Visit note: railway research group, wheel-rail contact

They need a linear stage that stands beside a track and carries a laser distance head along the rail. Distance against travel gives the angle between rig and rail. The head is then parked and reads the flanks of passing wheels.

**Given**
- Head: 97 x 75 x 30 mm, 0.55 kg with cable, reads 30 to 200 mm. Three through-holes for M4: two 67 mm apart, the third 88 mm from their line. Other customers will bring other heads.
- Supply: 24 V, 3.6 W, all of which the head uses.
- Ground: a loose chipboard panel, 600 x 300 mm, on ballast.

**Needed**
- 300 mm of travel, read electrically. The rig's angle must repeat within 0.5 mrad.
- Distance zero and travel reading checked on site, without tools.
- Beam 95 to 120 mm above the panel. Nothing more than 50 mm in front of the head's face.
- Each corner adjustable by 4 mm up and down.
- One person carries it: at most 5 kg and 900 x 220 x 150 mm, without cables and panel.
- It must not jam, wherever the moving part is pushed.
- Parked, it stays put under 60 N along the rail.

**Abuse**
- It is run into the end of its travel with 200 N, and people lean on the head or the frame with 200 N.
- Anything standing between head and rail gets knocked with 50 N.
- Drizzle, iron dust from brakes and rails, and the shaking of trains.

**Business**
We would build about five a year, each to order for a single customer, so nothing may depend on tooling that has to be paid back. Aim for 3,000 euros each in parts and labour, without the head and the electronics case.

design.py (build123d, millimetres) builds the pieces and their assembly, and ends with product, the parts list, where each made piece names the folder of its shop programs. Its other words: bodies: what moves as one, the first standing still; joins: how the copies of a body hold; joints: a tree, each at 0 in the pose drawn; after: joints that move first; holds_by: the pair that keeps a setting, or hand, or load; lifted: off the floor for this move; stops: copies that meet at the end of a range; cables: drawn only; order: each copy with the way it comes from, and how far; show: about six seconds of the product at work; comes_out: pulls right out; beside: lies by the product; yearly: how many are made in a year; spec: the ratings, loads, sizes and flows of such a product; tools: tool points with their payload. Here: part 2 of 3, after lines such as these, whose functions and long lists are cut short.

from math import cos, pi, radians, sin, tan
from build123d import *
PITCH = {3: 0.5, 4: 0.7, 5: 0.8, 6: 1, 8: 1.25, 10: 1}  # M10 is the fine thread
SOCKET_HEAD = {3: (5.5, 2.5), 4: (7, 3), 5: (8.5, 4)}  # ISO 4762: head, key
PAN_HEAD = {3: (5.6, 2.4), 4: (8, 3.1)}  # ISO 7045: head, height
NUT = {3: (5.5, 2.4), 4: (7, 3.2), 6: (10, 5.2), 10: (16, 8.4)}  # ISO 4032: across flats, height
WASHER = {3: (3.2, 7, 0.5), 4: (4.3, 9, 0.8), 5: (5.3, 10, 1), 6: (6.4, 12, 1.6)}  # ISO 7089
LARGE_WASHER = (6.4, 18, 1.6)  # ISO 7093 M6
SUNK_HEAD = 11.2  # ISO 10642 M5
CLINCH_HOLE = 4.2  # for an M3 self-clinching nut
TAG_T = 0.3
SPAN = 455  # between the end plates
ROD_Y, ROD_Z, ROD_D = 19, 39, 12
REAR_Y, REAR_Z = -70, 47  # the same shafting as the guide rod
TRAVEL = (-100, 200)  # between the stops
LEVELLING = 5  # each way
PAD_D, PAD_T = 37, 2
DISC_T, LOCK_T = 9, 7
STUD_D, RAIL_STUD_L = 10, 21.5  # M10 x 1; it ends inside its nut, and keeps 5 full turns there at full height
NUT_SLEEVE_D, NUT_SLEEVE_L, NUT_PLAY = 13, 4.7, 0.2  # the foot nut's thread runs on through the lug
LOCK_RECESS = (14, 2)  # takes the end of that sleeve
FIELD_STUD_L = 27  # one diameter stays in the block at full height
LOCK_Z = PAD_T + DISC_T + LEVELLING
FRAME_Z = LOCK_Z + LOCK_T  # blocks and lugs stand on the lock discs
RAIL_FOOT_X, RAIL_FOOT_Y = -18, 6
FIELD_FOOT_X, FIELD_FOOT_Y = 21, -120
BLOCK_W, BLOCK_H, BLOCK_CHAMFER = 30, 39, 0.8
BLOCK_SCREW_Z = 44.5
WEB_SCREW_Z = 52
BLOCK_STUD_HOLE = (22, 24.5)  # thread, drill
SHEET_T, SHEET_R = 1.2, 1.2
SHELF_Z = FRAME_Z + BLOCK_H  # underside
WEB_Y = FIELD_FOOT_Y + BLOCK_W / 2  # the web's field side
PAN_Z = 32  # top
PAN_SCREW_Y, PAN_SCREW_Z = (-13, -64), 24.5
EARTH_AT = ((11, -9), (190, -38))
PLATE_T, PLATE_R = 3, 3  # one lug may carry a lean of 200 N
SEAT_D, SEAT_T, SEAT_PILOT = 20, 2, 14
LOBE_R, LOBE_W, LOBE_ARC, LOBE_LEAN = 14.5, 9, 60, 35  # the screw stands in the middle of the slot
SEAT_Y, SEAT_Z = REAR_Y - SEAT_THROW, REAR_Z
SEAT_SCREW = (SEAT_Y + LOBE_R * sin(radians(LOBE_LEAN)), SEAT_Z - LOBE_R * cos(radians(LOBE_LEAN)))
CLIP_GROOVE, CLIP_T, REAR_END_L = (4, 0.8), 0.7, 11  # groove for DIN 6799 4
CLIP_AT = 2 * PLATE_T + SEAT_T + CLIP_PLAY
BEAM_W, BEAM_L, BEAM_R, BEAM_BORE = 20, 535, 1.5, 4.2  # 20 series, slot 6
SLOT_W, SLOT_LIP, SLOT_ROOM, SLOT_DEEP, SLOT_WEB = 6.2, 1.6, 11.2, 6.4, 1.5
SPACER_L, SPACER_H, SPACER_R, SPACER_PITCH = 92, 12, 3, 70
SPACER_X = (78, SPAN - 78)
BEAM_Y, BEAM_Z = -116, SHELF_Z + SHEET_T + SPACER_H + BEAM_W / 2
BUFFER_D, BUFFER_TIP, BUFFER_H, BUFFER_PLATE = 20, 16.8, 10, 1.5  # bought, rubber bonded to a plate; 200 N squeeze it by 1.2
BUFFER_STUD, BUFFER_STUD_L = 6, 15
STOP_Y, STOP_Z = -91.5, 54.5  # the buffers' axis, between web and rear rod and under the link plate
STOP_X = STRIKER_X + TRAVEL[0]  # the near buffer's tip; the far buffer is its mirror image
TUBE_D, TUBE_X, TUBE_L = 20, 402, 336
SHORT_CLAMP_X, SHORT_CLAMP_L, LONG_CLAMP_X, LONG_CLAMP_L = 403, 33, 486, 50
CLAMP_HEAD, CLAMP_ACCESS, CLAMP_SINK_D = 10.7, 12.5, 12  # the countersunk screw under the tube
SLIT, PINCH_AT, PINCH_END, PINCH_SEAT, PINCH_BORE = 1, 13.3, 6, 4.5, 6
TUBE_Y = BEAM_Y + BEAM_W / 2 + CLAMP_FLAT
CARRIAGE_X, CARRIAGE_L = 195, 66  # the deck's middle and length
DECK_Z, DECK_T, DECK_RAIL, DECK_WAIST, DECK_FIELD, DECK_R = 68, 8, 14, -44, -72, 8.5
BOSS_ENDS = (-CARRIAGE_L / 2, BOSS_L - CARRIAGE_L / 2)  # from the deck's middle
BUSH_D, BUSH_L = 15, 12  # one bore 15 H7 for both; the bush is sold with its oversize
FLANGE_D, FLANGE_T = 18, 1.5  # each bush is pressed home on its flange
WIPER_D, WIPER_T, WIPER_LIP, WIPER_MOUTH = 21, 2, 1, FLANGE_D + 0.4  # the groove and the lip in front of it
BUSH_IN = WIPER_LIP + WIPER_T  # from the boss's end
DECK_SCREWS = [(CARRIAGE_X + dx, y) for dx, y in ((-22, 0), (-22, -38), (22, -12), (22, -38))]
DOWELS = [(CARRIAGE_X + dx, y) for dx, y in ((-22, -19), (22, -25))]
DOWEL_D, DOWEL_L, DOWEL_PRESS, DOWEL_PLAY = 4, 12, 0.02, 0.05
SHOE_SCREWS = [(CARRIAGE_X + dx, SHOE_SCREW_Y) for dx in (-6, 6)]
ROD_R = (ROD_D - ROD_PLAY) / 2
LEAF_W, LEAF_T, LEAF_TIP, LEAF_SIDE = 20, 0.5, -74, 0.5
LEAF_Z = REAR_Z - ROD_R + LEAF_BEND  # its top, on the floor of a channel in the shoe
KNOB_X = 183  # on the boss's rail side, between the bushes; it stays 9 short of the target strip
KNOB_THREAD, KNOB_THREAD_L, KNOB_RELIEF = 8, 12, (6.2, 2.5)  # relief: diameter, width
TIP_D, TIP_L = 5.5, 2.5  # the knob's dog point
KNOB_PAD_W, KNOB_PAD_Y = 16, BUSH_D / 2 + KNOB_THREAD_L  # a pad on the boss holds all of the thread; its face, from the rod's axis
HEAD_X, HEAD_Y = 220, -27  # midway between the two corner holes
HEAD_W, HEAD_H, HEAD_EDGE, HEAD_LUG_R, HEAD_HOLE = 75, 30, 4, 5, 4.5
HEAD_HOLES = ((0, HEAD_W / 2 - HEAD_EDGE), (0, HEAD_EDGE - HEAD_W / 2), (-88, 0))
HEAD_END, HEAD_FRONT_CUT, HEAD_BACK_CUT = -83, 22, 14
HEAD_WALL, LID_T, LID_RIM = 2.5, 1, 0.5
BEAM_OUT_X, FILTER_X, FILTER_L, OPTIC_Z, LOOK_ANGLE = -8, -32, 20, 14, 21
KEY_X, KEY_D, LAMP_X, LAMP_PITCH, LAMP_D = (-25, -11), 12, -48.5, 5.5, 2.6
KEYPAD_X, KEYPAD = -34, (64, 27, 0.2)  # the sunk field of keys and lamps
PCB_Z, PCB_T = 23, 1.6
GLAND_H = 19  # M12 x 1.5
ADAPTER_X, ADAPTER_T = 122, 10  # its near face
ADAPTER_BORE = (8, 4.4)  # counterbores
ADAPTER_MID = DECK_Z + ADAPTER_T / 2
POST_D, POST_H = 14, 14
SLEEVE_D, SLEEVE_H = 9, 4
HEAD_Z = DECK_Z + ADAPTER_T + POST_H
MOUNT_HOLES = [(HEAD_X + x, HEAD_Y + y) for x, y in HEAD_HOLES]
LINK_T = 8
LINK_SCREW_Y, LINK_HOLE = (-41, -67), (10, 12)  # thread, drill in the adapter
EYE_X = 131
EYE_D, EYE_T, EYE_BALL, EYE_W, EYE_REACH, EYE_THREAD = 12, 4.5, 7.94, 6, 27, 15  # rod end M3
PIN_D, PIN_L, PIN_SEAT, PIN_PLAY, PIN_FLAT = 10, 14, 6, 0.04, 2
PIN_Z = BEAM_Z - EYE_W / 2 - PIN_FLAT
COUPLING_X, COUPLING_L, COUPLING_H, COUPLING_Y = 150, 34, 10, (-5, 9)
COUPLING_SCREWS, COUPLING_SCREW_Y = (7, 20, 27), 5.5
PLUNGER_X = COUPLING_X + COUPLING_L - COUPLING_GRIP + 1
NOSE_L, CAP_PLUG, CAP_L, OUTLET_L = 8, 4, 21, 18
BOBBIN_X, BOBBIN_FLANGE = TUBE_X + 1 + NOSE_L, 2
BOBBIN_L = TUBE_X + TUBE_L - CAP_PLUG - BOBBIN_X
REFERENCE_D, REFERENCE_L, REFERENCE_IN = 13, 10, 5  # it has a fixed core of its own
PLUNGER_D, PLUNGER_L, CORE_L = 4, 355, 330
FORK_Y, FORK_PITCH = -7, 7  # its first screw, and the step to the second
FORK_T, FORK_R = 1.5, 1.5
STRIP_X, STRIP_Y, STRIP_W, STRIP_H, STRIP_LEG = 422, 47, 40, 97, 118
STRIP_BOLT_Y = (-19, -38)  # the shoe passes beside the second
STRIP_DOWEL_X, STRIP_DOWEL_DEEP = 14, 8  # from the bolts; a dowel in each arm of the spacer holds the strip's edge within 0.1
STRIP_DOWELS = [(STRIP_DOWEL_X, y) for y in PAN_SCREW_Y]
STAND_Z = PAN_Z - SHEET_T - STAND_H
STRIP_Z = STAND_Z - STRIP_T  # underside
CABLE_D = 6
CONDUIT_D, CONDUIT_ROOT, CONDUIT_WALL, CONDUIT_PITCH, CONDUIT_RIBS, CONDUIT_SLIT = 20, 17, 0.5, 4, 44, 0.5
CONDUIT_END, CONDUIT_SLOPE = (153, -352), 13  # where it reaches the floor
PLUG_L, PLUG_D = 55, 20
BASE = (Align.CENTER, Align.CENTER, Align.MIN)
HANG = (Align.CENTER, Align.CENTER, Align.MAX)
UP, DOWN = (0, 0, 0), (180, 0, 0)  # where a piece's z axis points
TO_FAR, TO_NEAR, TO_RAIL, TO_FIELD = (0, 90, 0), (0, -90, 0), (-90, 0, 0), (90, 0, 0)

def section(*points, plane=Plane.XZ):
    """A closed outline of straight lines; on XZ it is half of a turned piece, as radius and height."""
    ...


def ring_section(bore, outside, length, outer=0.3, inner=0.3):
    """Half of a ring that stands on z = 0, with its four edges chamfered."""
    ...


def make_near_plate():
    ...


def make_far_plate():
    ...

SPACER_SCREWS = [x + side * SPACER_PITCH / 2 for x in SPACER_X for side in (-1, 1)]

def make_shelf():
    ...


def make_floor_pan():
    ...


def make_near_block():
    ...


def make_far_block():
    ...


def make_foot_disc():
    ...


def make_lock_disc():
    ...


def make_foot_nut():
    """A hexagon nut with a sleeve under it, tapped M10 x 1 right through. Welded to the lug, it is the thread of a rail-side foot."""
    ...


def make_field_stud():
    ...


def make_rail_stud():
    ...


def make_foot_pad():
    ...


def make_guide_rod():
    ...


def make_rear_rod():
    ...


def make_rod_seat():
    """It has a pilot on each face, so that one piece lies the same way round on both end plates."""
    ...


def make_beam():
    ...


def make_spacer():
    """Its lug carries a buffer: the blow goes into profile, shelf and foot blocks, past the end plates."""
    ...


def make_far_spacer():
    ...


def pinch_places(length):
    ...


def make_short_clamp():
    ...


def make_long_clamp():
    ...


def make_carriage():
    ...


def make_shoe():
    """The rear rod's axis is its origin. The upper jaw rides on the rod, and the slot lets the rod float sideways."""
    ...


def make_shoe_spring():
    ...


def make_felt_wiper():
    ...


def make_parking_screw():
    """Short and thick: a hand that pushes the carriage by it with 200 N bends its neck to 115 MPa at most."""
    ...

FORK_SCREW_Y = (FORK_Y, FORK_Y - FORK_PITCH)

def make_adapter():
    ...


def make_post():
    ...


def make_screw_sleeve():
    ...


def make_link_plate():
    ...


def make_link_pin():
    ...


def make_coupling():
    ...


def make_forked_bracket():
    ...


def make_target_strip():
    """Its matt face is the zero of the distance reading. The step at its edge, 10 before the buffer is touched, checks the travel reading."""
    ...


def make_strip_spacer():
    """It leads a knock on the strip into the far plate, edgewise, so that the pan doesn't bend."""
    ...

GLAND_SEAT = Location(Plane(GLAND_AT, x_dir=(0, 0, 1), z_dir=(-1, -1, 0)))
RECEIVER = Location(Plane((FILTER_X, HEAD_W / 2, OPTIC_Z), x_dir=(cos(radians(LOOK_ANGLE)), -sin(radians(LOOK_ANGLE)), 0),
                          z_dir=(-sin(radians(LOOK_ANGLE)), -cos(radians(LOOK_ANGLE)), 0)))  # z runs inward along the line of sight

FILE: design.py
LENS_AT, DETECTOR_AT, DIODE_AT = 12, 42, 8  # depths behind the front


def head_face(inset=0.0, back=0.0, corner=0.0):
    """The head's outline, drawn in by inset (and by back more behind the gland), clear of the corner screws."""
    x0, x1, y, cut = HEAD_END + inset, HEAD_EDGE - inset, HEAD_W / 2 - inset, inset * tan(radians(22.5)) - inset
    front, rear = HEAD_FRONT_CUT + cut, HEAD_BACK_CUT + cut + back
    with BuildSketch() as face:
        Polygon((x1, y), (x0 + front, y), (x0, y - front), (x0, rear - y), (x0 + rear, -y), (x1, -y), align=None)
        if corner:
            with Locations(*HEAD_HOLES[:2]):
                Circle(corner, mode=Mode.SUBTRACT)
        else:
            fillet(face.vertices().group_by(Axis.X)[-1], HEAD_EDGE)
    return face.sketch


def make_laser_case():
    lug = HEAD_HOLES[2][0]
    with BuildPart() as case:
        with BuildSketch() as plan:
            add(head_face())
            with Locations(((lug + HEAD_END) / 2 + 1, 0)):
                SlotCenterToCenter(HEAD_END - lug + 2, 2 * HEAD_LUG_R)
            fillet([v for v in plan.vertices() if abs(v.X - HEAD_END) < 0.1 and abs(v.Y) < HEAD_LUG_R + 0.1], 3)
            with Locations(*HEAD_HOLES):
                Circle(HEAD_HOLE / 2, mode=Mode.SUBTRACT)
        extrude(amount=HEAD_H)
        extrude(Plane.XY.offset(HEAD_H) * head_face(LID_RIM, corner=5), -LID_T, mode=Mode.SUBTRACT)
        extrude(Plane.XY.offset(HEAD_WALL) * head_face(HEAD_WALL, 5, 6.5), HEAD_H, mode=Mode.SUBTRACT)
        with Locations(Location((BEAM_OUT_X, HEAD_W / 2 - DIODE_AT, OPTIC_Z), TO_FIELD)):  # the diode's holder
            Box(12, 2 * (OPTIC_Z - HEAD_WALL) - 5, 14, align=BASE)
            with Locations((0, -OPTIC_Z / 2, 0)):
                Box(12, OPTIC_Z - 2, 14, align=BASE)
            with Locations((0, 0, HEAD_WALL - DIODE_AT)):
                Cylinder(4, 14 + DIODE_AT - HEAD_WALL, align=BASE, mode=Mode.SUBTRACT)
        for depth, width in ((LENS_AT, 17), (DETECTOR_AT + 2, 30)):  # walls for the lens and the detector
            with Locations(RECEIVER * Pos(0, -2, depth)):
                Box(width, 20, 4, align=BASE)
        with Locations(RECEIVER * Pos(0, 0, LENS_AT)):
            Hole(6, 4)
        with Locations((-12, -12, 1), (-30, -24, 1), (-72, 8, 1)):  # pillars for the board
            Cylinder(2.5, PCB_Z - 1, align=BASE)
        with Locations(Location((BEAM_OUT_X, HEAD_W / 2, OPTIC_Z), TO_RAIL)):
            CounterBoreHole(2, 4, 1.5, HEAD_WALL)
        with Locations(Location((FILTER_X, HEAD_W / 2, OPTIC_Z), TO_RAIL)):
            Box(FILTER_L, 14, 1.5, align=HANG, mode=Mode.SUBTRACT)
            Box(FILTER_L - 3, 11, HEAD_WALL, align=HANG, mode=Mode.SUBTRACT)
        with Locations(Location((KEYPAD_X, -HEAD_W / 2, HEAD_H / 2), TO_FIELD)):
            Box(*KEYPAD, align=HANG, mode=Mode.SUBTRACT)
        with Locations(*KEYS):
            Hole(KEY_D / 2, 1)
        with Locations(*LAMPS):
            Hole(LAMP_D / 2, HEAD_WALL)
        with Locations(GLAND_SEAT):
            Hole(12 / 2, 7)  # M12 x 1.5
    return case.part


KEYS = [Location((x, -HEAD_W / 2, HEAD_H / 2), TO_FIELD) for x in KEY_X]
LAMPS = [Location((LAMP_X + k * LAMP_PITCH, -HEAD_W / 2, HEAD_H / 2), TO_FIELD) for k in range(-2, 3)]


def make_laser_lid():
    with BuildPart() as lid:
        extrude(head_face(LID_RIM, corner=5), LID_T, dir=(0, 0, 1))
    return lid.part


def make_laser_board():
    with BuildPart() as board:
        extrude(head_face(HEAD_WALL + 1, 5, 7.5), PCB_T, dir=(0, 0, 1))
        for at_, size in (((-36, 2), (16, 16, 1.6)), ((-14, 6), (7, 7, 1.2)), ((-56, -8), (9, 6, 2)), ((-34, -22), (6, 6, 3)), ((-18, -22), (6, 5, 2))):
            with Locations((*at_, PCB_T)):  # processor, memory, interface, coil, regulator
                Box(*size, align=BASE)
    return board.part


def make_laser_diode():
    with BuildPart() as diode:  # with its collimator
        Cylinder(4, 18, align=BASE)
        Cylinder(2, 2, align=BASE, mode=Mode.SUBTRACT)
    return diode.part


def make_receiving_lens():
    with BuildPart() as lens:
        with BuildSketch(Plane.XZ):
            with BuildLine():
                RadiusArc((0, 0), (6, 1), -18.5)
                Line((6, 1), (6, 3))
                RadiusArc((6, 3), (0, 4), -18.5)
                Line((0, 4), (0, 0))
            make_face()
        revolve(axis=Axis.Z)
    return lens.part


def glass(width, height, thickness):
    with BuildPart() as pane:
        Box(width, height, thickness, align=HANG)
    return pane.part


def button(d, deep, proud):
    with BuildPart() as key:
        with Locations((0, 0, -deep)):
            Cylinder(d / 2, deep + proud, align=BASE)
        if proud:
            chamfer(key.edges().sort_by(Axis.Z)[-1], proud * 0.9)
    return key.part


def hexagon(across, height):
    """A hexagon on z = 0 with its corners chamfered at both ends."""
    corner, cut = across / 2 / cos(radians(30)), across * 0.05
    with BuildPart() as head:
        revolve(section((0, 0), (across / 2 - 0.1, 0), (corner + 0.1, cut), (corner + 0.1, height - cut), (across / 2 - 0.1, height), (0, height)), Axis.Z)
        with BuildSketch():
            RegularPolygon(across / 2, 6, major_radius=False)
        extrude(amount=height, mode=Mode.INTERSECT)
    return head.part


def make_gland():
    with BuildPart() as gland:  # body and dome nut
        add(hexagon(17, 4.6))
        with Locations((0, 0, 5.6)):
            add(hexagon(16, 6.6))
        revolve(section((0, -6), (6, -6), (6, 0), (5.8, 0), (5.8, 12.2), (7.5, 12.2), (7.5, 14), (6.6, 17), (4.6, GLAND_H), (0, GLAND_H)), Axis.Z)
        Hole(CABLE_D / 2 + 0.25)
    return gland.part


# ================================================================ bought: travel transducer
def make_transducer_tube():
    with BuildPart() as tube:
        revolve(ring_section(TUBE_D - 3, TUBE_D, TUBE_L, 0.3, 0.1), Axis.Z)
    return tube.part


def make_transducer_nose():
    with BuildPart() as nose:  # guides the plunger
        revolve(ring_section(PLUNGER_D + 0.1, TUBE_D - 3, NOSE_L), Axis.Z)
    return nose.part


def make_transducer_coil():
    with BuildPart() as coil:  # the measuring winding, unbroken from flange to flange
        Cylinder((TUBE_D - 5) / 2, BOBBIN_L, align=BASE)
        with Locations((0, 0, 0), (0, 0, BOBBIN_L - BOBBIN_FLANGE)):
            Cylinder((TUBE_D - 3) / 2, BOBBIN_FLANGE, align=BASE)
        Hole(PLUNGER_D / 2 + 0.3)
    return coil.part


def make_reference_coil():
    with BuildPart() as coil:  # the bridge's other arm, out of the plunger's reach
        Cylinder(REFERENCE_D / 2 - 1, REFERENCE_L, align=BASE)
        with Locations((0, 0, 0), (0, 0, REFERENCE_L - BOBBIN_FLANGE)):
            Cylinder(REFERENCE_D / 2, BOBBIN_FLANGE, align=BASE)
    return coil.part


def make_transducer_cap():
    r, end = TUBE_D / 2, CAP_L + OUTLET_L
    with BuildPart() as cap:
        revolve(section((0, -CAP_PLUG), (r - 1.5, -CAP_PLUG), (r - 1.5, 0), (r, 0), (r, 5), (r - 0.5, 5.5), (r, 6), (r, CAP_L - 1), (r - 1, CAP_L),
                        (5, CAP_L), (5, end - 3), (3.5, end), (0, end)), Axis.Z)
        with Locations((0, 0, CAP_L)):
            add(hexagon(13, 8))
        with Locations((0, 0, end)):
            Hole(CABLE_D / 2)
        with Locations(Location((0, 0, -CAP_PLUG), DOWN)):
            Hole(REFERENCE_D / 2, REFERENCE_IN + REFERENCE_L)
    return cap.part


def make_plunger():
    r = PLUNGER_D / 2 - 0.01
    with BuildPart() as plunger:  # a stainless sheath; the last CORE_L hold the soft iron core
        revolve(section((0, 0), (r - 0.3, 0), (r, 0.3), (r, PLUNGER_L - CORE_L - 0.3), (r - 0.2, PLUNGER_L - CORE_L), (r, PLUNGER_L - CORE_L + 0.3),
                        (r, PLUNGER_L - 0.5), (r - 0.5, PLUNGER_L), (0, PLUNGER_L)), Axis.Z)
    return plunger.part


# ================================================================ bought: conduit, plugs and standard parts
def make_conduit():
    def wall(inset):
        crest, root = CONDUIT_D / 2 - inset, CONDUIT_ROOT / 2 - inset
        rib = ((root, 0.6 + inset), (crest, 0.9 + inset), (crest, CONDUIT_PITCH - 0.9 - inset), (root, CONDUIT_PITCH - 0.6 - inset))
        return [(root, 0), *[(r, z + k * CONDUIT_PITCH) for k in range(CONDUIT_RIBS) for r, z in rib], (root, CONDUIT_RIBS * CONDUIT_PITCH)]

    with BuildPart() as conduit:
        revolve(section(*wall(0), *wall(CONDUIT_WALL)[::-1]), Axis.Z, 360 - 360 * CONDUIT_SLIT / pi / CONDUIT_D)
    return conduit.part


def plug_body(count, d):
    with BuildPart() as body:  # M12 A; the cable leaves at +z
        revolve(section((0, 0.4), (5, 0.4), (5, 14.1), (9.5, 14.1), (9.5, PLUG_L - 10), (0, PLUG_L - 10)), Axis.Z)
        with BuildSketch(Plane.XY.offset(PLUG_L - 10)):
            Circle(8.7)
            with PolarLocations(8.7, 12):
                Circle(0.7, mode=Mode.SUBTRACT)
        extrude(amount=10)
        with Locations((0, 0, PLUG_L)):
            Hole(3.25, 12)
        Hole(4.35, 9)
        with Locations((0, 4.35, 0.4)):
            Box(0.7, 0.5, 9, align=BASE)  # key
        add(plug_pins(count, d), mode=Mode.SUBTRACT)
    return body.part


def make_plug_ring():
    with BuildPart() as ring:
        Cylinder(6, 14, align=BASE)
        with BuildSketch(Plane.XY.offset(8.5)):
            Circle(PLUG_D / 2)
            with PolarLocations(PLUG_D / 2, 24, 7.5):
                Rectangle(0.7, 0.7, mode=Mode.SUBTRACT)
        extrude(amount=5.5)
        Hole(5.1)
    return ring.part


def plug_pins(count, d):
    with BuildPart() as pins:
        with Locations((0, 0, 1.5)):
            with PolarLocations(2.75, count - count // 8, 45):
                Cylinder(d / 2, 10, align=BASE)
            if count == 8:
                Cylinder(d / 2, 10, align=BASE)
        with Locations((0, 0, 11.5)):
            Cylinder(3.6, 1, align=BASE)  # their carrier
    return pins.part


def make_rod_end_body():
    neck = -EYE_BALL / 4 - EYE_D / 4
    with BuildPart() as body:  # the bore runs along y and the stud along -z
        with Locations(Location((0, 0, 0), TO_FIELD)):
            Cylinder(EYE_D / 2, EYE_T)
        fillet(body.edges().filter_by(GeomType.CIRCLE), EYE_T * 0.15)
        revolve(section((0, neck), (1.74, neck), (1.68, -EYE_D / 2 - PITCH[3]), (1.5, EYE_THREAD - EYE_REACH), (1.5, PITCH[3] - EYE_REACH),
                        (1.15, -EYE_REACH), (0, -EYE_REACH)), Axis.Z)
        with Locations(*[Location((0, side * EYE_T / 2, 0), TO_FIELD) for side in (-1, 1)]):
            Cylinder(EYE_BALL * 0.35 + EYE_D * 0.15, EYE_T * 0.1, mode=Mode.SUBTRACT)
        Sphere(EYE_BALL / 2 + 0.03, mode=Mode.SUBTRACT)
    return body.part


def make_rod_end_ball():
    with BuildPart() as ball:
        Sphere(EYE_BALL / 2)
        Box(EYE_BALL, EYE_W, EYE_BALL, mode=Mode.INTERSECT)
        with Locations(Location((0, 0, 0), TO_FIELD)):
            Hole(3 / 2)
    return ball.part


def make_bush():
    with BuildPart() as bush:
        revolve(ring_section(ROD_D, BUSH_D, BUSH_L, 0.4, 0.4), Axis.Z)
        revolve(ring_section(ROD_D + 1, FLANGE_D, FLANGE_T, 0.1, 0.1), Axis.Z)
    return bush.part


def make_buffer_stud():
    with BuildPart() as stud:  # its plate seats on z = 0
        Cylinder(BUFFER_STUD / 2, BUFFER_STUD_L, align=BASE)
        chamfer(stud.edges().group_by(Axis.Z)[-1], 0.1 * BUFFER_STUD)
        Cylinder(BUFFER_D / 2 - 1, BUFFER_PLATE, align=HANG)
    return stud.part


def make_stop_buffer():
    with BuildPart() as rubber:
        Cone(BUFFER_TIP / 2, BUFFER_D / 2, BUFFER_H, align=HANG)
        fillet(rubber.edges().group_by(Axis.Z)[0], 0.06 * BUFFER_D)
        Cylinder(BUFFER_D / 2 - 1, BUFFER_PLATE, align=HANG, mode=Mode.SUBTRACT)
    return rubber.part


def make_hammer_nut():
    with BuildPart() as nut:  # its shoulders lie on z = 0 and the slot runs along x
        extrude(section((-5, 0), (-5, -2.1), (-4, -3.1), (4, -3.1), (5, -2.1), (5, 0), plane=Plane.YZ), 2.9, both=True)
        with BuildSketch() as neck:
            Rectangle(5.8, 5.8)
            fillet([v for v in neck.vertices() if v.X * v.Y > 0], 2.6)
        extrude(amount=1.3)
        Hole(5 / 2)
    return nut.part


def solder_tag(hole, ring, bend, tail, wide):
    with BuildPart() as tag:
        with BuildSketch():
            Circle(ring / 2)
            Rectangle(bend, wide, align=(Align.MIN, Align.CENTER))
            Circle(hole / 2, mode=Mode.SUBTRACT)
        extrude(amount=TAG_T)
        with BuildSketch(Plane.YZ.offset(bend)):
            Rectangle(wide, tail - wide / 2, align=(Align.CENTER, Align.MIN))
            with Locations((0, tail - wide / 2)):
                Circle(wide / 2)
                Circle(0.7, mode=Mode.SUBTRACT)
        extrude(amount=TAG_T / 2, both=True)
    return tag.part


def shank(d, length):
    return section((0, 0), (d / 2, 0), (d / 2, 0.12 * d - length), (0.38 * d, -length), (0, -length))


def hex_socket(key, top):
    with BuildSketch(Plane.XY.offset(top)) as socket:
        RegularPolygon(key / 2, 6, major_radius=False)
    return socket.sketch


def socket_screw(d, length):
    head, key = SOCKET_HEAD[d]
    with BuildPart() as screw:
        Cylinder(head / 2, d, align=BASE)
        chamfer(screw.edges().sort_by(Axis.Z)[-1], 0.08 * d)
        extrude(hex_socket(key, d), -0.55 * d, mode=Mode.SUBTRACT)
        revolve(shank(d, length), Axis.Z)
    return screw.part


def pan_screw(d, length):
    head, height = PAN_HEAD[d]
    with BuildPart() as screw:
        Cylinder(head / 2, height, align=BASE)
        fillet(screw.edges().sort_by(Axis.Z)[-1], 0.55 * height)
        with Locations((0, 0, height)):
            with PolarLocations(0, 2, angular_range=180):
                Box(0.55 * head, 0.2 * d, 0.55 * height, align=HANG, mode=Mode.SUBTRACT)
        revolve(shank(d, length), Axis.Z)
    return screw.part


def make_countersunk_screw():
    with BuildPart() as screw:  # M5 x 10
        revolve(section((0, 0), (SUNK_HEAD / 2, 0), (2.5, -3.1), (2.5, -9.5), (2, -10), (0, -10)), Axis.Z)
        extrude(hex_socket(3, 0), -2.2, mode=Mode.SUBTRACT)
    return screw.part


def strip_bolt(length):
    with BuildPart() as bolt:  # M6
        add(hexagon(10, 4))
        revolve(shank(6, length), Axis.Z)
    return bolt.part


def nut(d):
    with BuildPart() as body:
        add(hexagon(*NUT[d]))
        Hole(d / 2)
    return body.part


def washer(bore, outside, thickness):
    with BuildPart() as body:
        Cylinder(outside / 2, thickness, align=BASE)
        Hole(bore / 2)
    return body.part


def make_clinch_nut():
    with BuildPart() as body:
        Cylinder(3.15, 1.5, align=BASE)
        Cylinder(CLINCH_HOLE / 2, 0.9, align=HANG)
        Hole(3 / 2)
    return body.part


def make_e_clip():
    with BuildPart() as clip:
        with BuildSketch():
            Circle(4.5)
            Circle(CLIP_GROOVE[0] / 2, mode=Mode.SUBTRACT)
            Polygon((0, -1.4), (5, -2.2), (5, 2.2), (0, 1.4), align=None, mode=Mode.SUBTRACT)
        extrude(amount=CLIP_T)
    return clip.part


def make_dowel():
    with BuildPart() as dowel:
        Cylinder(DOWEL_D / 2, DOWEL_L, align=BASE)
        chamfer(dowel.edges().filter_by(GeomType.CIRCLE), 0.4)
    return dowel.part


# ================================================================ places
def at(x, y, z, way=UP, spin=0):
    return Location((x, y, z), way) * Rot(0, 0, spin)


def ends(out, y, z, spin=0):
    """One place at each end plate, so far outside its inner face, with z pointing outward."""
    return [at(-out, y, z, TO_NEAR, spin), at(SPAN + out, y, z, TO_FAR, 180 - spin)]


FEET = {"near field": (FIELD_FOOT_X, FIELD_FOOT_Y), "far field": (SPAN - FIELD_FOOT_X, FIELD_FOOT_Y),
        "near rail": (RAIL_FOOT_X, RAIL_FOOT_Y), "far rail": (SPAN - RAIL_FOOT_X, RAIL_FOOT_Y)}
FIELD_FEET, RAIL_FEET = list(FEET)[:2], list(FEET)[2:]
CLAMP_MIDDLES = (SHORT_CLAMP_X + SHORT_CLAMP_L / 2, LONG_CLAMP_X + LONG_CLAMP_L / 2)
PINCH_X = [x + z for x, length in ((SHORT_CLAMP_X, SHORT_CLAMP_L), (LONG_CLAMP_X, LONG_CLAMP_L)) for z in pinch_places(length)]
BOSS_MOUTHS = [(CARRIAGE_X + x, way) for x, way in zip(BOSS_ENDS, (TO_FAR, TO_NEAR))]  # x, and the way in
BUFFERS = ends(BUFFER_H - STOP_X, STOP_Y, STOP_Z)
LINK_X = ADAPTER_X - LINK_T
FORK_X = ADAPTER_X - FORK_T
HEAD = at(HEAD_X, HEAD_Y, HEAD_Z)
CONDUIT = at(*CONDUIT_END, CONDUIT_D / 2 - 0.4, (90 + CONDUIT_SLOPE, 0, 0)) * Location((0, 0, -CONDUIT_RIBS * CONDUIT_PITCH), (0, 0, 125))
LASER_PLUG = at(400, -345, PLUG_D / 2, TO_FAR)
TRANSDUCER_PLUG = at(830, -290, PLUG_D / 2, TO_RAIL)

if __name__ == "__main__":
    foot_disc, foot_pad, lock_disc, field_stud, rail_stud = make_foot_disc(), make_foot_pad(), make_lock_disc(), make_field_stud(), make_rail_stud()
    rod_seat, stop_buffer, buffer_stud, post, sleeve = make_rod_seat(), make_stop_buffer(), make_buffer_stud(), make_post(), make_screw_sleeve()
    wiper, bush, dowel, foot_nut = make_felt_wiper(), make_bush(), make_dowel(), make_foot_nut()
    hammer_nut, clinch_nut, e_clip, sunk_screw = make_hammer_nut(), make_clinch_nut(), make_e_clip(), make_countersunk_screw()
    pan_3x4, pan_3x6, pan_3x10, pan_3x12, pan_4x8, pan_4x10 = (pan_screw(*size) for size in ((3, 4), (3, 6), (3, 10), (3, 12), (4, 8), (4, 10)))
    cap_3x10, cap_3x12, cap_3x25, cap_4x12, cap_4x16, cap_4x55, cap_5x10, cap_5x20 = (
        socket_screw(*size) for size in ((3, 10), (3, 12), (3, 25), (4, 12), (4, 16), (4, 55), (5, 10), (5, 20)))
    nut_4, nut_6, large_washer = nut(4), nut(6), washer(*LARGE_WASHER)
    washer_3, washer_4, washer_5, washer_6 = (washer(*WASHER[d]) for d in (3, 4, 5, 6))
    tag_3, tag_4 = solder_tag(3.2, 5.5, 4.5, 7.5, 3), solder_tag(4.3, 7, 5.5, 8.5, 3.5)
    key, lamp, plug_ring = button(KEY_D, 1, 0.4), button(LAMP_D, HEAD_WALL, 0.3), make_plug_ring()
    washer_t, beam_under, beam_side = WASHER[4][2], BEAM_Z - BEAM_W / 2, BEAM_Y + BEAM_W / 2

    assembly = Compound(children=[
        at(0, 0, 0) * make_near_plate(),  # Near plate-1
        at(SPAN, 0, 0) * make_far_plate(),  # Far plate-1
        at(SPAN / 2, 0, 0) * make_shelf(),  # Shelf-1
        at(0, 0, 0) * make_floor_pan(),  # Floor pan-1
        at(*FEET["near field"], FRAME_Z) * make_near_block(),  # Near block-1
        at(*FEET["far field"], FRAME_Z) * make_far_block(),  # Far block-1
        *[place * cap_5x10 for place in ends(PLATE_T, FIELD_FOOT_Y, BLOCK_SCREW_Z)],  # Block screw
        *[at(x, WEB_Y + SHEET_T, WEB_SCREW_Z, TO_RAIL) * pan_4x10 for x in (BLOCK_W / 2, SPAN - BLOCK_W / 2)],  # Web screw
        *[at(-PLATE_T, y, PAN_SCREW_Z, TO_NEAR) * pan_3x6 for y in PAN_SCREW_Y],  # Frame screw
        *[at(SPAN + PLATE_T, y, PAN_SCREW_Z, TO_FAR) * pan_3x10 for y in PAN_SCREW_Y],  # Long frame screw
        *[at(SHEET_T, y, PAN_SCREW_Z, TO_FAR) * clinch_nut for y in PAN_SCREW_Y],  # Clinch nut
        *[at(x, y, PAN_Z - SHEET_T, DOWN) * clinch_nut for x, y in EARTH_AT],  # Clinch nut
        *[at(x, y, PAN_Z, UP, spin) * tag_3 for (x, y), spin in zip(EARTH_AT, (90, 0))],  # Solder tag
        *[at(x, y, PAN_Z + TAG_T) * pan_3x4 for x, y in EARTH_AT],  # Tag screw
        at(STRIP_X, STRIP_Y, STRIP_Z) * make_target_strip(),  # Target strip-1
        at(STRIP_X, 0, STAND_Z) * make_strip_spacer(),  # Strip spacer-1
        *[at(STRIP_X, y, STRIP_Z, DOWN) * large_washer for y in STRIP_BOLT_Y],  # Large washer
        at(STRIP_X, STRIP_BOLT_Y[0], STRIP_Z - LARGE_WASHER[2], DOWN) * strip_bolt(35),  # Strip bolt-1
        at(STRIP_X, STRIP_BOLT_Y[1], STRIP_Z - LARGE_WASHER[2], DOWN) * strip_bolt(25),  # Short strip bolt-1
        *[at(STRIP_X, y, PAN_Z) * washer_6 for y in STRIP_BOLT_Y],  # Strip washer
        *[at(STRIP_X, y, PAN_Z + WASHER[6][2]) * nut_6 for y in STRIP_BOLT_Y],  # Strip nut

        at(0, ROD_Y, ROD_Z, TO_FAR) * make_guide_rod(),  # Guide rod-1
        *[place * washer_4 for place in ends(PLATE_T, ROD_Y, ROD_Z)],  # Washer
        at(-PLATE_T - washer_t, ROD_Y, ROD_Z, TO_NEAR, 180) * tag_4,  # Rod tag-1
        at(-PLATE_T - washer_t - TAG_T, ROD_Y, ROD_Z, TO_NEAR, 30) * nut_4,  # Rod nut-1
        at(SPAN + PLATE_T + washer_t, ROD_Y, ROD_Z, TO_FAR) * nut_4,  # Rod nut-2
        at(0, REAR_Y, REAR_Z, TO_FAR) * make_rear_rod(),  # Rear rod-1
        *[place * Rot(180, 0, 0) * clinch_nut for place in ends(0, *SEAT_SCREW)],  # Clinch nut
        *[at(SPAN / 2 + side * (SPAN / 2 + PLATE_T + SEAT_T / 2), SEAT_Y, SEAT_Z, TO_FAR, LOBE_LEAN) * rod_seat for side in (-1, 1)],  # Rod seat
        *[place * pan_3x10 for place in ends(PLATE_T + SEAT_T, *SEAT_SCREW)],  # Long frame screw
        *[place * e_clip for place in ends(CLIP_AT, REAR_Y, REAR_Z, 180)],  # E-clip

        at(SPACER_X[0], BEAM_Y, beam_under - SPACER_H) * make_spacer(),  # Spacer-1
        at(SPACER_X[1], BEAM_Y, beam_under - SPACER_H) * make_far_spacer(),  # Far spacer-1
        *[place * stop_buffer for place in BUFFERS],  # Stop buffer
        *[place * buffer_stud for place in BUFFERS],  # Buffer stud
        at(1, BEAM_Y, BEAM_Z, TO_FAR) * make_beam(),  # Profile-1
        *[at(x, BEAM_Y, beam_under + SLOT_LIP, DOWN) * hammer_nut for x in SPACER_SCREWS],  # Hammer nut
        *[at(x, BEAM_Y, SHELF_Z, DOWN) * washer_5 for x in SPACER_SCREWS],  # Spacer washer
        *[at(x, BEAM_Y, SHELF_Z - WASHER[5][2], DOWN) * cap_5x20 for x in SPACER_SCREWS],  # Spacer screw
        at(SHORT_CLAMP_X, TUBE_Y, BEAM_Z, TO_FAR) * make_short_clamp(),  # Short clamp-1
        at(LONG_CLAMP_X, TUBE_Y, BEAM_Z, TO_FAR) * make_long_clamp(),  # Long clamp-1

        *[at(x, beam_side - SLOT_LIP, BEAM_Z, TO_RAIL) * hammer_nut for x in CLAMP_MIDDLES],  # Hammer nut
        *[at(x, TUBE_Y - CLAMP_HEAD, BEAM_Z, TO_RAIL) * sunk_screw for x in CLAMP_MIDDLES],  # Clamp screw
        *[at(x, TUBE_Y + PINCH_AT, BEAM_Z + PINCH_SEAT) * cap_3x12 for x in PINCH_X],  # Pinch screw
        at(TUBE_X, TUBE_Y, BEAM_Z, TO_FAR) * make_transducer_tube(),  # Transducer tube-1
        at(TUBE_X + 1, TUBE_Y, BEAM_Z, TO_FAR) * make_transducer_nose(),  # Transducer nose-1
        at(BOBBIN_X, TUBE_Y, BEAM_Z, TO_FAR) * make_transducer_coil(),  # Transducer coil-1
        at(BOBBIN_X + BOBBIN_L + REFERENCE_IN, TUBE_Y, BEAM_Z, TO_FAR) * make_reference_coil(),  # Reference coil-1
        at(TUBE_X + TUBE_L, TUBE_Y, BEAM_Z, TO_FAR) * make_transducer_cap(),  # Transducer cap-1
        at(PLUNGER_X, TUBE_Y, BEAM_Z, TO_FAR) * make_plunger(),  # Plunger-1

        at(CARRIAGE_X, ROD_Y, ROD_Z) * make_carriage(),  # Carriage-1
        *[at(x, ROD_Y, ROD_Z, way) * Pos(0, 0, BUSH_IN) * bush for x, way in BOSS_MOUTHS],  # Bush
        *[at(x, ROD_Y, ROD_Z, way) * Pos(0, 0, WIPER_LIP) * wiper for x, way in BOSS_MOUTHS],  # Felt wiper
        at(CARRIAGE_X, REAR_Y, REAR_Z) * make_shoe(),  # Shoe-1
        at(CARRIAGE_X, REAR_Y, LEAF_Z - LEAF_T) * make_shoe_spring(),  # Shoe spring-1
        *[at(x, y, LEAF_Z - LEAF_T, DOWN) * washer_3 for x, y in SHOE_SCREWS],  # Shoe washer
        *[at(x, y, LEAF_Z - LEAF_T - WASHER[3][2], DOWN) * cap_3x25 for x, y in SHOE_SCREWS],  # Shoe screw
        at(KNOB_X, ROD_Y + ROD_R, ROD_Z, TO_RAIL) * make_parking_screw(),  # Parking screw-1
        *[at(x, y, DECK_Z - DOWEL_L / 2) * dowel for x, y in DOWELS],  # Dowel
        *[at(STRIP_X + x, y, STAND_Z + STRIP_DOWEL_DEEP - DOWEL_L) * dowel for x, y in STRIP_DOWELS],  # Dowel
        at(CARRIAGE_X, ROD_Y, DECK_Z) * make_adapter(),  # Adapter-1
        *[at(x, y, DECK_Z + ADAPTER_T - ADAPTER_BORE[1]) * cap_4x12 for x, y in DECK_SCREWS],  # Adapter screw
        at(ADAPTER_X, FORK_Y, ADAPTER_MID) * make_forked_bracket(),  # Forked bracket-1
        at(FORK_X, FORK_SCREW_Y[0], ADAPTER_MID, TO_NEAR, 90) * tag_3,  # Solder tag-3
        *[at(FORK_X - under, y, ADAPTER_MID, TO_NEAR) * pan_3x6 for y, under in zip(FORK_SCREW_Y, (TAG_T, 0))],  # Frame screw
        at(LINK_X, TUBE_Y, PIN_Z, TO_FAR, 90) * make_link_plate(),  # Link plate-1
        *[at(LINK_X, y, ADAPTER_MID, TO_NEAR) * cap_4x16 for y in LINK_SCREW_Y],  # Link screw
        at(ADAPTER_X, TUBE_Y, PIN_Z, TO_FAR, 90) * make_link_pin(),  # Link pin-1
        at(LINK_X + LINK_T / 2, TUBE_Y, PIN_Z + PIN_FLAT + 8) * pan_4x8,  # Pin screw-1
        at(EYE_X, TUBE_Y, BEAM_Z, TO_NEAR, 90) * make_rod_end_body(),  # Rod end-1
        at(EYE_X, TUBE_Y, BEAM_Z, TO_NEAR, 90) * make_rod_end_ball(),  # Rod end ball-1
        at(EYE_X, TUBE_Y, BEAM_Z + EYE_W / 2) * pan_3x12,  # Eye screw-1
        at(COUPLING_X, TUBE_Y, BEAM_Z, TO_NEAR) * nut(3),  # Jam nut-1
        at(COUPLING_X, TUBE_Y, BEAM_Z) * make_coupling(),  # Coupling-1
        *[at(COUPLING_X + x, TUBE_Y + COUPLING_SCREW_Y, BEAM_Z + COUPLING_H / 2) * cap_3x10 for x in COUPLING_SCREWS],  # Coupling screw

        *[at(x, y, HEAD_Z - POST_H) * post for x, y in MOUNT_HOLES],  # Post
        HEAD * make_laser_case(),  # Laser case-1
        HEAD * Pos(0, 0, HEAD_H - LID_T) * make_laser_lid(),  # Laser lid-1
        HEAD * Pos(0, 0, PCB_Z) * make_laser_board(),  # Laser board-1
        HEAD * Location((BEAM_OUT_X, HEAD_W / 2 - DIODE_AT + 2, OPTIC_Z), TO_FIELD) * make_laser_diode(),  # Laser diode-1
        HEAD * Location((BEAM_OUT_X, HEAD_W / 2, OPTIC_Z), TO_RAIL) * button(8, 1.5, 0),  # Exit window-1
        HEAD * Location((FILTER_X, HEAD_W / 2, OPTIC_Z), TO_RAIL) * glass(FILTER_L, 14, 1.5),  # Filter window-1
        HEAD * RECEIVER * Pos(0, 0, LENS_AT) * make_receiving_lens(),  # Receiving lens-1
        HEAD * RECEIVER * Pos(0, 0, DETECTOR_AT + 2) * glass(26, 9, 2),  # Line detector-1
        *[HEAD * place * key for place in KEYS],  # Laser key
        *[HEAD * place * lamp for place in LAMPS],  # Laser lamp
        HEAD * GLAND_SEAT * make_gland(),  # Laser gland-1
        *[at(x, y, HEAD_Z + HEAD_H) * sleeve for x, y in MOUNT_HOLES[:2]],  # Screw sleeve
        at(*MOUNT_HOLES[2], HEAD_Z + HEAD_H) * washer_4,  # Washer-3
        *[at(x, y, HEAD_Z + HEAD_H + SLEEVE_H) * cap_4x55 for x, y in MOUNT_HOLES[:2]],  # Head screw
        at(*MOUNT_HOLES[2], HEAD_Z + HEAD_H + washer_t) * socket_screw(4, 50),  # Short head screw-1

        *[at(x, y, 0) * foot_pad for x, y in FEET.values()],  # Foot pad
        *[at(x, y, PAD_T) * foot_disc for x, y in FEET.values()],  # Foot disc
        *[at(*FEET[name], PAD_T + DISC_T) * field_stud for name in FIELD_FEET],  # Field stud
        *[at(*FEET[name], PAD_T + DISC_T) * rail_stud for name in RAIL_FEET],  # Rail stud
        *[at(x, y, LOCK_Z) * lock_disc for x, y in FEET.values()],  # Lock disc
        *[at(*FEET[name], FRAME_Z + PLATE_T, UP, 10) * foot_nut for name in RAIL_FEET],  # Foot nut

        CONDUIT * make_conduit(),  # Conduit-1
        LASER_PLUG * plug_body(8, 0.8),  # Laser plug-1
        LASER_PLUG * plug_ring,  # Laser plug ring-1
        LASER_PLUG * plug_pins(8, 0.8),  # Laser plug pins-1
        TRANSDUCER_PLUG * plug_body(4, 1),  # Transducer plug-1
        TRANSDUCER_PLUG * plug_ring,  # Transducer plug ring-1
        TRANSDUCER_PLUG * plug_pins(4, 1),  # Transducer plug pins-1
    ])


# ================================================================ product
def made(name, material, finish, **more):
    return {name: {"folder": name.lower().replace(" ", "_"), "material": material, "finish": finish, **more}}


def part_of(unit, name, material, finish, grams, **more):
    return {name: {"bought": unit, "material": material, "finish": finish, "grams": grams, **more}}


def thread(male, d, start, end):
    return {"male": male, "d": d, "pitch": PITCH[d], "from": list(start), "to": list(end)}


def copies(name, *numbers):
    return [f"{name}-{k}" for k in numbers]


def put(names, way=None, travel=30):
    return {"put": [names] if isinstance(names, str) else names, **({"from": way, "travel": travel} if way else {})}


def all_feet(joint, degrees):
    return {f"{joint} {name}": degrees for name in FEET}


def on(body, x, y, z, way=None):
    """A cable's point on a body."""
    return [body, [x, y, z], *([list(way)] if way else [])]


def along(body, place, z, way=1):
    """A cable's point on the z axis of a placed piece."""
    return [body, list((place * Pos(0, 0, z)).position), list(way * Plane(place).z_dir)]


ALU, STAINLESS, ZINC, SILVER = "aluminium 6061-T6", "stainless steel 303", "zinc steel", "aluminium"
LASER = "laser triangulation sensor, 30 to 200 mm, class 2, 11 to 30 V DC 150 mA, IP65, with cable gland"
TRANSDUCER = "long-stroke inductive displacement transducer, one measuring winding and a reference coil, loose plunger, stroke 310 mm, 2.5 V 4.8 kHz"
BUFFER = "rubber foot with stud 20 x 10, M6 x 15, 17 kg"
ROD_END = "rod end M3, male, right-hand, bore 3, 1.7 kN"
PLUG_8 = "M12 plug of the laser's lead, 8 pins, 30 V 2 A"
PLUG_4 = "M12 plug of the transducer's lead, 4 pins, 30 V 2 A"
LASER_PARTS = ["Laser case-1", "Laser lid-1", "Laser board-1", "Laser diode-1", "Exit window-1", "Filter window-1", "Receiving lens-1",
               "Line detector-1", *copies("Laser key", 1, 2), *copies("Laser lamp", 1, 2, 3, 4, 5), "Laser gland-1"]
TRANSDUCER_PARTS = ["Transducer tube-1", "Transducer nose-1", "Transducer coil-1", "Reference coil-1", "Transducer cap-1", "Plunger-1"]
STUDS = [*copies("Field stud", 1, 2), *copies("Rail stud", 1, 2)]
FOOT_TURNS = 360 * LEVELLING / PITCH[STUD_D]  # degrees each way, in use
FOOT_OUT = 360 * FIELD_STUD_L / PITCH[STUD_D]  # by then a foot is off
ABOVE, BELOW, NEAR, FAR, RAIL = [0, 0, 1], [0, 0, -1], [-1, 0, 0], [1, 0, 0], [0, 1, 0]

# The loose chipboard panel under the feet is taken as the floor
product = {
    "name": "Trackside laser scanning stage",
    "yearly": 5,
    "pieces": {
        **made("Near plate", "steel DC01", ZINC),
        **made("Far plate", "steel DC01", ZINC),
        **made("Shelf", "steel DC01", ZINC),
        **made("Floor pan", "steel DC01", ZINC),
        **made("Forked bracket", "steel DC01", ZINC),
        **made("Target strip", "stainless spring steel 301", "stainless steel"),
        **made("Strip spacer", ALU, SILVER),
        **made("Near block", ALU, SILVER, threads=[thread(False, STUD_D, (0, 0, 0), (0, 0, BLOCK_STUD_HOLE[0]))]),
        **made("Far block", ALU, SILVER, threads=[thread(False, STUD_D, (0, 0, 0), (0, 0, BLOCK_STUD_HOLE[0]))]),
        **made("Foot disc", STAINLESS, "stainless steel"),
        **made("Lock disc", STAINLESS, "stainless steel", threads=[thread(False, STUD_D, (0, 0, 0), (0, 0, LOCK_T - LOCK_RECESS[1]))]),
        **made("Foot nut", "mild steel S235", ZINC, threads=[thread(False, STUD_D, (0, 0, -NUT_SLEEVE_L), (0, 0, NUT[STUD_D][1]))]),
        **made("Field stud", STAINLESS, "stainless steel", threads=[thread(True, STUD_D, (0, 0, 0), (0, 0, FIELD_STUD_L))]),
        **made("Rail stud", STAINLESS, "stainless steel", threads=[thread(True, STUD_D, (0, 0, 0), (0, 0, RAIL_STUD_L))]),
        **made("Foot pad", "rubber EPDM", "black rubber"),
        # Both rods are 12 f7 shafting, sold hardened, ground and hard-chromed; only their ends are turned
        **made("Guide rod", "hardened shaft steel", "chrome"),
        **made("Rear rod", "hardened shaft steel", "chrome"),
        **made("Rod seat", ALU, SILVER),
        **made("Spacer", ALU, SILVER),
        **made("Far spacer", ALU, SILVER),
        **made("Profile", "aluminium 6063-T6", SILVER),
        **made("Short clamp", ALU, SILVER),
        **made("Long clamp", ALU, SILVER),
        **made("Carriage", ALU, SILVER, threads=[thread(False, KNOB_THREAD, *[(KNOB_X - CARRIAGE_X, y, 0) for y in (KNOB_PAD_Y, BUSH_D / 2)])]),
        **made("Shoe", "acetal (POM)", "white plastic"),
        **made("Shoe spring", "phosphor bronze", "bronze", flexible=True),
        **made("Felt wiper", "felt", "grey felt"),
        **made("Parking screw", "brass C360", "brass", threads=[thread(True, KNOB_THREAD, (0, 0, TIP_L), (0, 0, TIP_L + KNOB_THREAD_L))]),
        **made("Adapter", ALU, SILVER),
        **made("Post", ALU, SILVER),
        **made("Screw sleeve", ALU, SILVER),
        **made("Link plate", ALU, SILVER),
        **made("Link pin", STAINLESS, "stainless steel"),
        **made("Coupling", ALU, SILVER),
        **part_of(LASER, "Laser case", "aluminium", "black paint", 330),
        **part_of(LASER, "Laser lid", "aluminium", "#6ec8f0 paint", 16),
        **part_of(LASER, "Laser board", "FR4", "green plastic", 30),
        **part_of(LASER, "Laser diode", "brass", "brass", 7),
        **part_of(LASER, "Exit window", "glass", "clear", 0.2),
        **part_of(LASER, "Filter window", "glass", "#8a1010 plastic", 1),
        **part_of(LASER, "Receiving lens", "glass", "clear", 1),
        **part_of(LASER, "Line detector", "ceramic", "dark grey plastic", 2),
        **part_of(LASER, "Laser key", "PC", "#55585c plastic", 0.2),
        **part_of(LASER, "Laser lamp", "PC", "white plastic", 0.05),
        **part_of(LASER, "Laser gland", "brass", "nickel", 16),
        **part_of(TRANSDUCER, "Transducer tube", "aluminium", "#1f7fe0 paint", 80),
        **part_of(TRANSDUCER, "Transducer nose", "acetal (POM)", "dark grey plastic", 3),
        **part_of(TRANSDUCER, "Transducer coil", "copper", "copper", 110),
        **part_of(TRANSDUCER, "Reference coil", "copper", "copper", 6),
        **part_of(TRANSDUCER, "Transducer cap", "stainless steel", "stainless steel", 35),
        **part_of(TRANSDUCER, "Plunger", "stainless steel", "stainless steel", 35),
        **part_of(BUFFER, "Stop buffer", "rubber", "black rubber", 2.72),
        **part_of(BUFFER, "Buffer stud", "zinc steel", ZINC, 5.79, threads=[thread(True, BUFFER_STUD, (0, 0, 0), (0, 0, BUFFER_STUD_L))]),
        **part_of(ROD_END, "Rod end", "zinc steel", ZINC, 3, threads=[thread(True, 3, (0, 0, -EYE_REACH), (0, 0, EYE_THREAD - EYE_REACH))]),
        **part_of(ROD_END, "Rod end ball", "bearing steel", "chrome", 1.5),
        **part_of(PLUG_8, "Laser plug", "pa66", "black plastic", 8.9),
        **part_of(PLUG_8, "Laser plug ring", "brass, nickel plated", "nickel", 13.5),
        **part_of(PLUG_8, "Laser plug pins", "brass, gold plated", "gold", 0.5),
        **part_of(PLUG_4, "Transducer plug", "pa66", "black plastic", 8.9),
        **part_of(PLUG_4, "Transducer plug ring", "brass, nickel plated", "nickel", 13.5),
        **part_of(PLUG_4, "Transducer plug pins", "brass, gold plated", "gold", 0.4),
        **part_of("slit corrugated conduit, 20 mm", "Conduit", "PP", "#f0e63c plastic", 8, flexible=True),
        **part_of("flanged sintered bronze bush 12 x 15 x 12, flange 18 x 1.5", "Bush", "sintered bronze SINT-A50, oil-soaked", "bronze", 6),
        **part_of("hammer nut for profile 20, slot 6, M5, steel", "Hammer nut", "mild steel", ZINC, 1, threads=[thread(False, 5, (0, 0, 1.3), (0, 0, -3.1))]),
        **part_of("solder tag M3, tail bent up 90 deg", "Solder tag", "brass, tinned", "tinned", 0.1),
        **part_of("solder tag M4, tail bent up 90 deg", "Rod tag", "brass, tinned", "tinned", 0.15),
        **part_of("large or penny washer ISO7093 M6, 18 x 1.6, zinc steel", "Large washer", "mild steel", ZINC, 2.8),
        # Screws and nuts that aren't settings go in with medium thread locker, against the shaking of trains
        "Block screw": {"bought": "ISO4762 M5x10", "finish": "blackened steel"},
        "Spacer screw": {"bought": "ISO4762 M5x20"},
        "Clamp screw": {"bought": "ISO10642 M5x10"},
        "Adapter screw": {"bought": "ISO4762 M4x12"},
        "Link screw": {"bought": "ISO4762 M4x16", "finish": "blackened steel"},
        "Head screw": {"bought": "ISO4762 M4x55", "finish": "stainless steel"},
        "Short head screw": {"bought": "ISO4762 M4x50", "finish": "stainless steel"},
        "Coupling screw": {"bought": "ISO4762 M3x10", "finish": "blackened steel"},
        "Pinch screw": {"bought": "ISO4762 M3x12"},
        "Shoe screw": {"bought": "ISO4762 M3x25"},
        "Frame screw": {"bought": "ISO7045 M3x6", "finish": "brass"},
        "Long frame screw": {"bought": "ISO7045 M3x10"},
        "Tag screw": {"bought": "ISO7045 M3x4"},
        "Eye screw": {"bought": "ISO7045 M3x12"},
        "Pin screw": {"bought": "ISO7045 M4x8"},
        "Web screw": {"bought": "ISO7045 M4x10"},
        "Strip bolt": {"bought": "ISO4017 M6x35"},
        "Short strip bolt": {"bought": "ISO4017 M6x25"},
        "Rod nut": {"bought": "ISO4032 M4", "finish": "brass"},
        "Jam nut": {"bought": "ISO4032 M3"},
        "Strip nut": {"bought": "ISO4032 M6"},
        "Clinch nut": {"bought": "CLINCH M3"},
        "Washer": {"bought": "ISO7089 M4"},
        "Shoe washer": {"bought": "ISO7089 M3"},
        "Spacer washer": {"bought": "ISO7089 M5"},
        "Strip washer": {"bought": "ISO7089 M6"},
        "E-clip": {"bought": "DIN6799 4", "finish": "blackened steel"},
        "Dowel": {"bought": "ISO2338 4x12"},
    },
    "bodies": {
        "frame": ["Near plate-1"],
        "carriage": ["Carriage-1", *copies("Bush", 1, 2), *copies("Felt wiper", 1, 2), "Shoe-1", "Shoe spring-1", *copies("Shoe washer", 1, 2), *copies("Shoe screw", 1, 2),
                     *copies("Dowel", 1, 2), "Adapter-1", *copies("Adapter screw", 1, 2, 3, 4), "Forked bracket-1", "Solder tag-3", *copies("Frame screw", 3, 4),
                     "Link plate-1", *copies("Link screw", 1, 2), "Link pin-1", "Pin screw-1", "Rod end-1", "Rod end ball-1", "Eye screw-1",
                     "Jam nut-1", "Coupling-1", *copies("Coupling screw", 1, 2, 3), "Plunger-1", *copies("Post", 1, 2, 3), *LASER_PARTS,
                     *copies("Screw sleeve", 1, 2), "Washer-3", *copies("Head screw", 1, 2), "Short head screw-1", "Conduit-1"],
        "parking screw": ["Parking screw-1"],
        **{f"{name} foot": [f"Foot disc-{k}", STUDS[k - 1], f"Foot pad-{k}"] for k, name in enumerate(FEET, 1)},
        **{f"{name} lock": [f"Lock disc-{k}"] for k, name in enumerate(FEET, 1)},
    },
    "joins": [
        *[[f"Clinch nut-{k}", "Floor pan-1", "press"] for k in range(1, 5)],
        ["Clinch nut-5", "Near plate-1", "press"],
        ["Clinch nut-6", "Far plate-1", "press"],
        *[[f"{name}-{k}", "Carriage-1", "press"] for name in ("Bush", "Dowel") for k in (1, 2)],
        *[[dowel, "Strip spacer-1", "press"] for dowel in copies("Dowel", 3, 4)],
        *[[stud, f"Foot disc-{k}", "press"] for k, stud in enumerate(STUDS, 1)],
        *[[f"Foot pad-{k}", f"Foot disc-{k}", "glue"] for k in range(1, 5)],
        ["Short clamp-1", "Transducer tube-1", "clamp"],
        ["Long clamp-1", "Transducer tube-1", "clamp"],
        ["Coupling-1", "Plunger-1", "clamp"],
        # A TIG tack on each prong of the lug, before plating
        ["Foot nut-1", "Near plate-1", "weld"],
        ["Foot nut-2", "Far plate-1", "weld"],
    ],
    # The rod end's ball and the eccentric seats move only in lining up, and are listed as fixed
    "joints": [
        {"name": "scan", "type": "slide", "on": "frame", "moves": "carriage", "at": [CARRIAGE_X, ROD_Y, ROD_Z], "axis": FAR,
         "range": list(TRAVEL), "after": {"park": 180}, "holds_by": ["Parking screw-1", "Guide rod-1"]},
        {"name": "park", "type": "screw", "on": "carriage", "moves": "parking screw", "at": [KNOB_X, ROD_Y + KNOB_PAD_Y, ROD_Z], "axis": RAIL,
         "pitch": PITCH[KNOB_THREAD], "range": [0, 360 * KNOB_THREAD_L / PITCH[KNOB_THREAD]], "comes_out": True},
        # Each stud runs in a thread of the frame, a block or a welded nut, and lifts its own corner
        *[{"name": f"level {name}", "type": "screw", "on": "frame", "moves": f"{name} foot", "at": [x, y, FRAME_Z], "axis": ABOVE,
           "pitch": PITCH[STUD_D], "range": [-FOOT_OUT, FOOT_TURNS], "after": {f"lock {name}": -FOOT_TURNS}, "lifted": True,
           "comes_out": True} for name, (x, y) in FEET.items()],
        *[{"name": f"lock {name}", "type": "screw", "on": f"{name} foot", "moves": f"{name} lock", "at": [x, y, LOCK_Z], "axis": ABOVE,
           "pitch": PITCH[STUD_D], "range": [-FOOT_TURNS, FOOT_TURNS], "after": {f"level {name}": -FOOT_TURNS}, "lifted": True}
          for name, (x, y) in FEET.items()],
    ],
    "stops": [
        *[{"joint": "scan", "at": end, "between": ["Carriage-1", f"Stop buffer-{k}"]} for k, end in enumerate(TRAVEL, 1)],
    ],
    "tools": [{"on": "Adapter-1", "at": [HEAD_X + BEAM_OUT_X, HEAD_Y + HEAD_W / 2, HEAD_Z + OPTIC_Z], "payload_kg": 0.55}],
    # Supply, laser switch, carrier amplifier and logger stand in a case of their own; the rig's cables end at their plugs.
    #   24 V DC, fused 0.5 A, through the laser switch -> 8-pin plug -> black cable in the conduit -> laser head, 150 mA; 4 to 20 mA and RS422 come back
    #   2.5 V 4.8 kHz, 20 mA, from the carrier amplifier -> 4-pin plug -> black cable -> measuring winding and reference coil in series; their junction and the shield come back
    #   blue bonding leads: forked bracket -> floor pan, floor pan -> guide rod
    #   The carriage is pushed by hand, so there is no motor, brake output or stop circuit.
    "cables": [
        {"d": CABLE_D, "finish": "black rubber", "through": [
            along("carriage", HEAD * GLAND_SEAT, GLAND_H - 4), on("carriage", 127, -93, 103, (0, -1, -0.15)), on("carriage", 129, -125, 99, (0.2, -1, -0.45)),
            along("carriage", CONDUIT, 8), along("carriage", CONDUIT, CONDUIT_RIBS * CONDUIT_PITCH),
            on("carriage", 200, -415, CABLE_D, FAR), on("frame", 520, -415, CABLE_D, FAR), on("frame", 520, -345, CABLE_D, NEAR),
            along("frame", LASER_PLUG, PLUG_L - 8, -1)]},  # its loop on the floor takes up the travel
        {"d": CABLE_D, "finish": "black rubber", "through": [
            on("frame", TUBE_X + TUBE_L + CAP_L + OUTLET_L - 8, TUBE_Y, BEAM_Z, FAR), on("frame", 806, -112, 55, (0.35, -0.6, -0.7)),
            on("frame", 828, -185, CABLE_D, (0, -1, 0)), along("frame", TRANSDUCER_PLUG, PLUG_L - 8, -1)]},
        {"d": 1.8, "finish": "#3f9be0 plastic", "through": [
            on("carriage", FORK_X - 7, FORK_Y + 4.5, ADAPTER_MID, NEAR), on("carriage", 93, -6, 73, (-1, -0.1, -0.4)), on("carriage", 85, -8, 60),
            on("frame", 82, -28, 43), on("frame", 120, -40, PAN_Z + 1, FAR), on("frame", 225, -22, PAN_Z + 1, FAR),
            on("frame", 225, EARTH_AT[1][1], PAN_Z + 1, NEAR), on("frame", EARTH_AT[1][0] + 5, EARTH_AT[1][1], PAN_Z + 6, NEAR)]},  # its loop takes up the travel
        {"d": 1.8, "finish": "#2f5fb0 plastic", "through": [
            on("frame", EARTH_AT[0][0], EARTH_AT[0][1] + 5, PAN_Z + 6, (0, 1, 0.6)), on("frame", 4, 18, 48, (-0.6, 0.7, 0.4)), on("frame", -15, 29, 58, (-1, 0.5, 0)),
            on("frame", -27, 34, 51, (0.1, 0, -1)), on("frame", -16.5, 24, 33, (0.7, -0.6, -0.4)), on("frame", -PLATE_T - 8, ROD_Y, ROD_Z - 6, (1, -0.6, 0.3))]},
    ],
    "order": [
        *[{"group": f"spacer {k}", "steps": [put(spacer), put([f"Stop buffer-{k}", f"Buffer stud-{k}"], way)]}
          for k, spacer, way in ((1, "Spacer-1", FAR), (2, "Far spacer-1", NEAR))],
        {"group": "shelf", "steps": [
            put("Shelf-1"), put(["Near block-1", "Far block-1"], BELOW, 45), put(copies("Web screw", 1, 2), RAIL), put("@spacer 1", ABOVE), put("@spacer 2", ABOVE),
            {"group": "profile", "steps": [
                put("Profile-1"), put(copies("Hammer nut", 1, 2), NEAR, 130), put(copies("Hammer nut", 3, 4, 5, 6), FAR, 210)]},
            put("@profile", ABOVE), put(copies("Spacer washer", 1, 2, 3, 4), BELOW, 45), put(copies("Spacer screw", 1, 2, 3, 4), BELOW, 60)]},
        {"group": "pan", "steps": [
            put("Floor pan-1"), put(copies("Clinch nut", 1, 2), FAR, 10), put(copies("Clinch nut", 3, 4), BELOW),
            put(copies("Solder tag", 1, 2), ABOVE), put(copies("Tag screw", 1, 2), ABOVE)]},
        {"group": "slide", "steps": [
            put("Carriage-1"), put("Bush-1", NEAR), put("Bush-2", FAR), put("Felt wiper-1", NEAR), put("Felt wiper-2", FAR),
            put(copies("Dowel", 1, 2), ABOVE), put("Shoe-1", BELOW), put("Shoe spring-1", BELOW),
            put(copies("Shoe washer", 1, 2), BELOW), put(copies("Shoe screw", 1, 2), BELOW, 40), put("Guide rod-1", FAR, 260), put("Parking screw-1", RAIL)]},
        {"group": "stand", "steps": [put("Strip spacer-1"), put(copies("Dowel", 3, 4), BELOW)]},
        {"group": "link", "steps": [
            put("Link plate-1"), put("Link pin-1", FAR), put("Pin screw-1", ABOVE), put(["Rod end-1", "Rod end ball-1"], ABOVE),
            put("Eye screw-1", ABOVE), put("Jam nut-1", FAR), put("Coupling-1", FAR)]},
        *[{"group": f"foot {k}", "steps": [put(f"Foot disc-{k}"), put(stud, ABOVE), put(f"Foot pad-{k}", BELOW), put(f"Lock disc-{k}", ABOVE)]}
          for k, stud in enumerate(STUDS, 1)],
        {"group": "near end", "steps": [put("Near plate-1"), put("Foot nut-1", ABOVE), put("Clinch nut-5", FAR, 10)]},
        {"group": "far end", "steps": [put("Far plate-1"), put("Foot nut-2", ABOVE), put("Clinch nut-6", NEAR, 10)]},
        put("@near end"), put("@shelf", FAR), put("Block screw-1", NEAR), put("@pan", FAR), put(copies("Frame screw", 1, 2), NEAR),
        # The carriage, parked on its rod, is lowered between the buffers, and the rod is nutted at once.
        # The frame is then held by its profile with the rod upright, until the far plate closes it.
        {"put": ["@slide"], "path": [[15, 0, 0], [0, 0, 80]]}, put("Washer-1", NEAR, 10), put("Rod tag-1", NEAR, 10), put("Rod nut-1", NEAR),
        put("@far end", FAR, 90), put(["Block screw-2", "Washer-2"], FAR), put("Rod nut-2", FAR),
        put("@stand", BELOW), put(copies("Long frame screw", 1, 2), FAR),
        # The rear rod goes into the closed frame, through the far seat's hole and the shoe.
        put("Rod seat-1", NEAR), put("Long frame screw-3", NEAR), put("Rear rod-1", FAR, 480), put("Rod seat-2", FAR), put("Long frame screw-4", FAR),
        put(copies("E-clip", 1, 2), ABOVE, 15),
        # The clamps are pressed down on their keys while their screws are tightened.
        put(["Short clamp-1", "Long clamp-1"], RAIL), put(copies("Clamp screw", 1, 2), RAIL, 45),
        put("Adapter-1", ABOVE), put(copies("Adapter screw", 1, 2, 3, 4), ABOVE),
        put("Forked bracket-1", NEAR), put("Solder tag-3", NEAR), put(copies("Frame screw", 3, 4), NEAR),
        put("@link", ABOVE, 40), put(copies("Link screw", 1, 2), NEAR),
        put(TRANSDUCER_PARTS, FAR, 400), put(copies("Pinch screw", 1, 2, 3, 4), ABOVE),
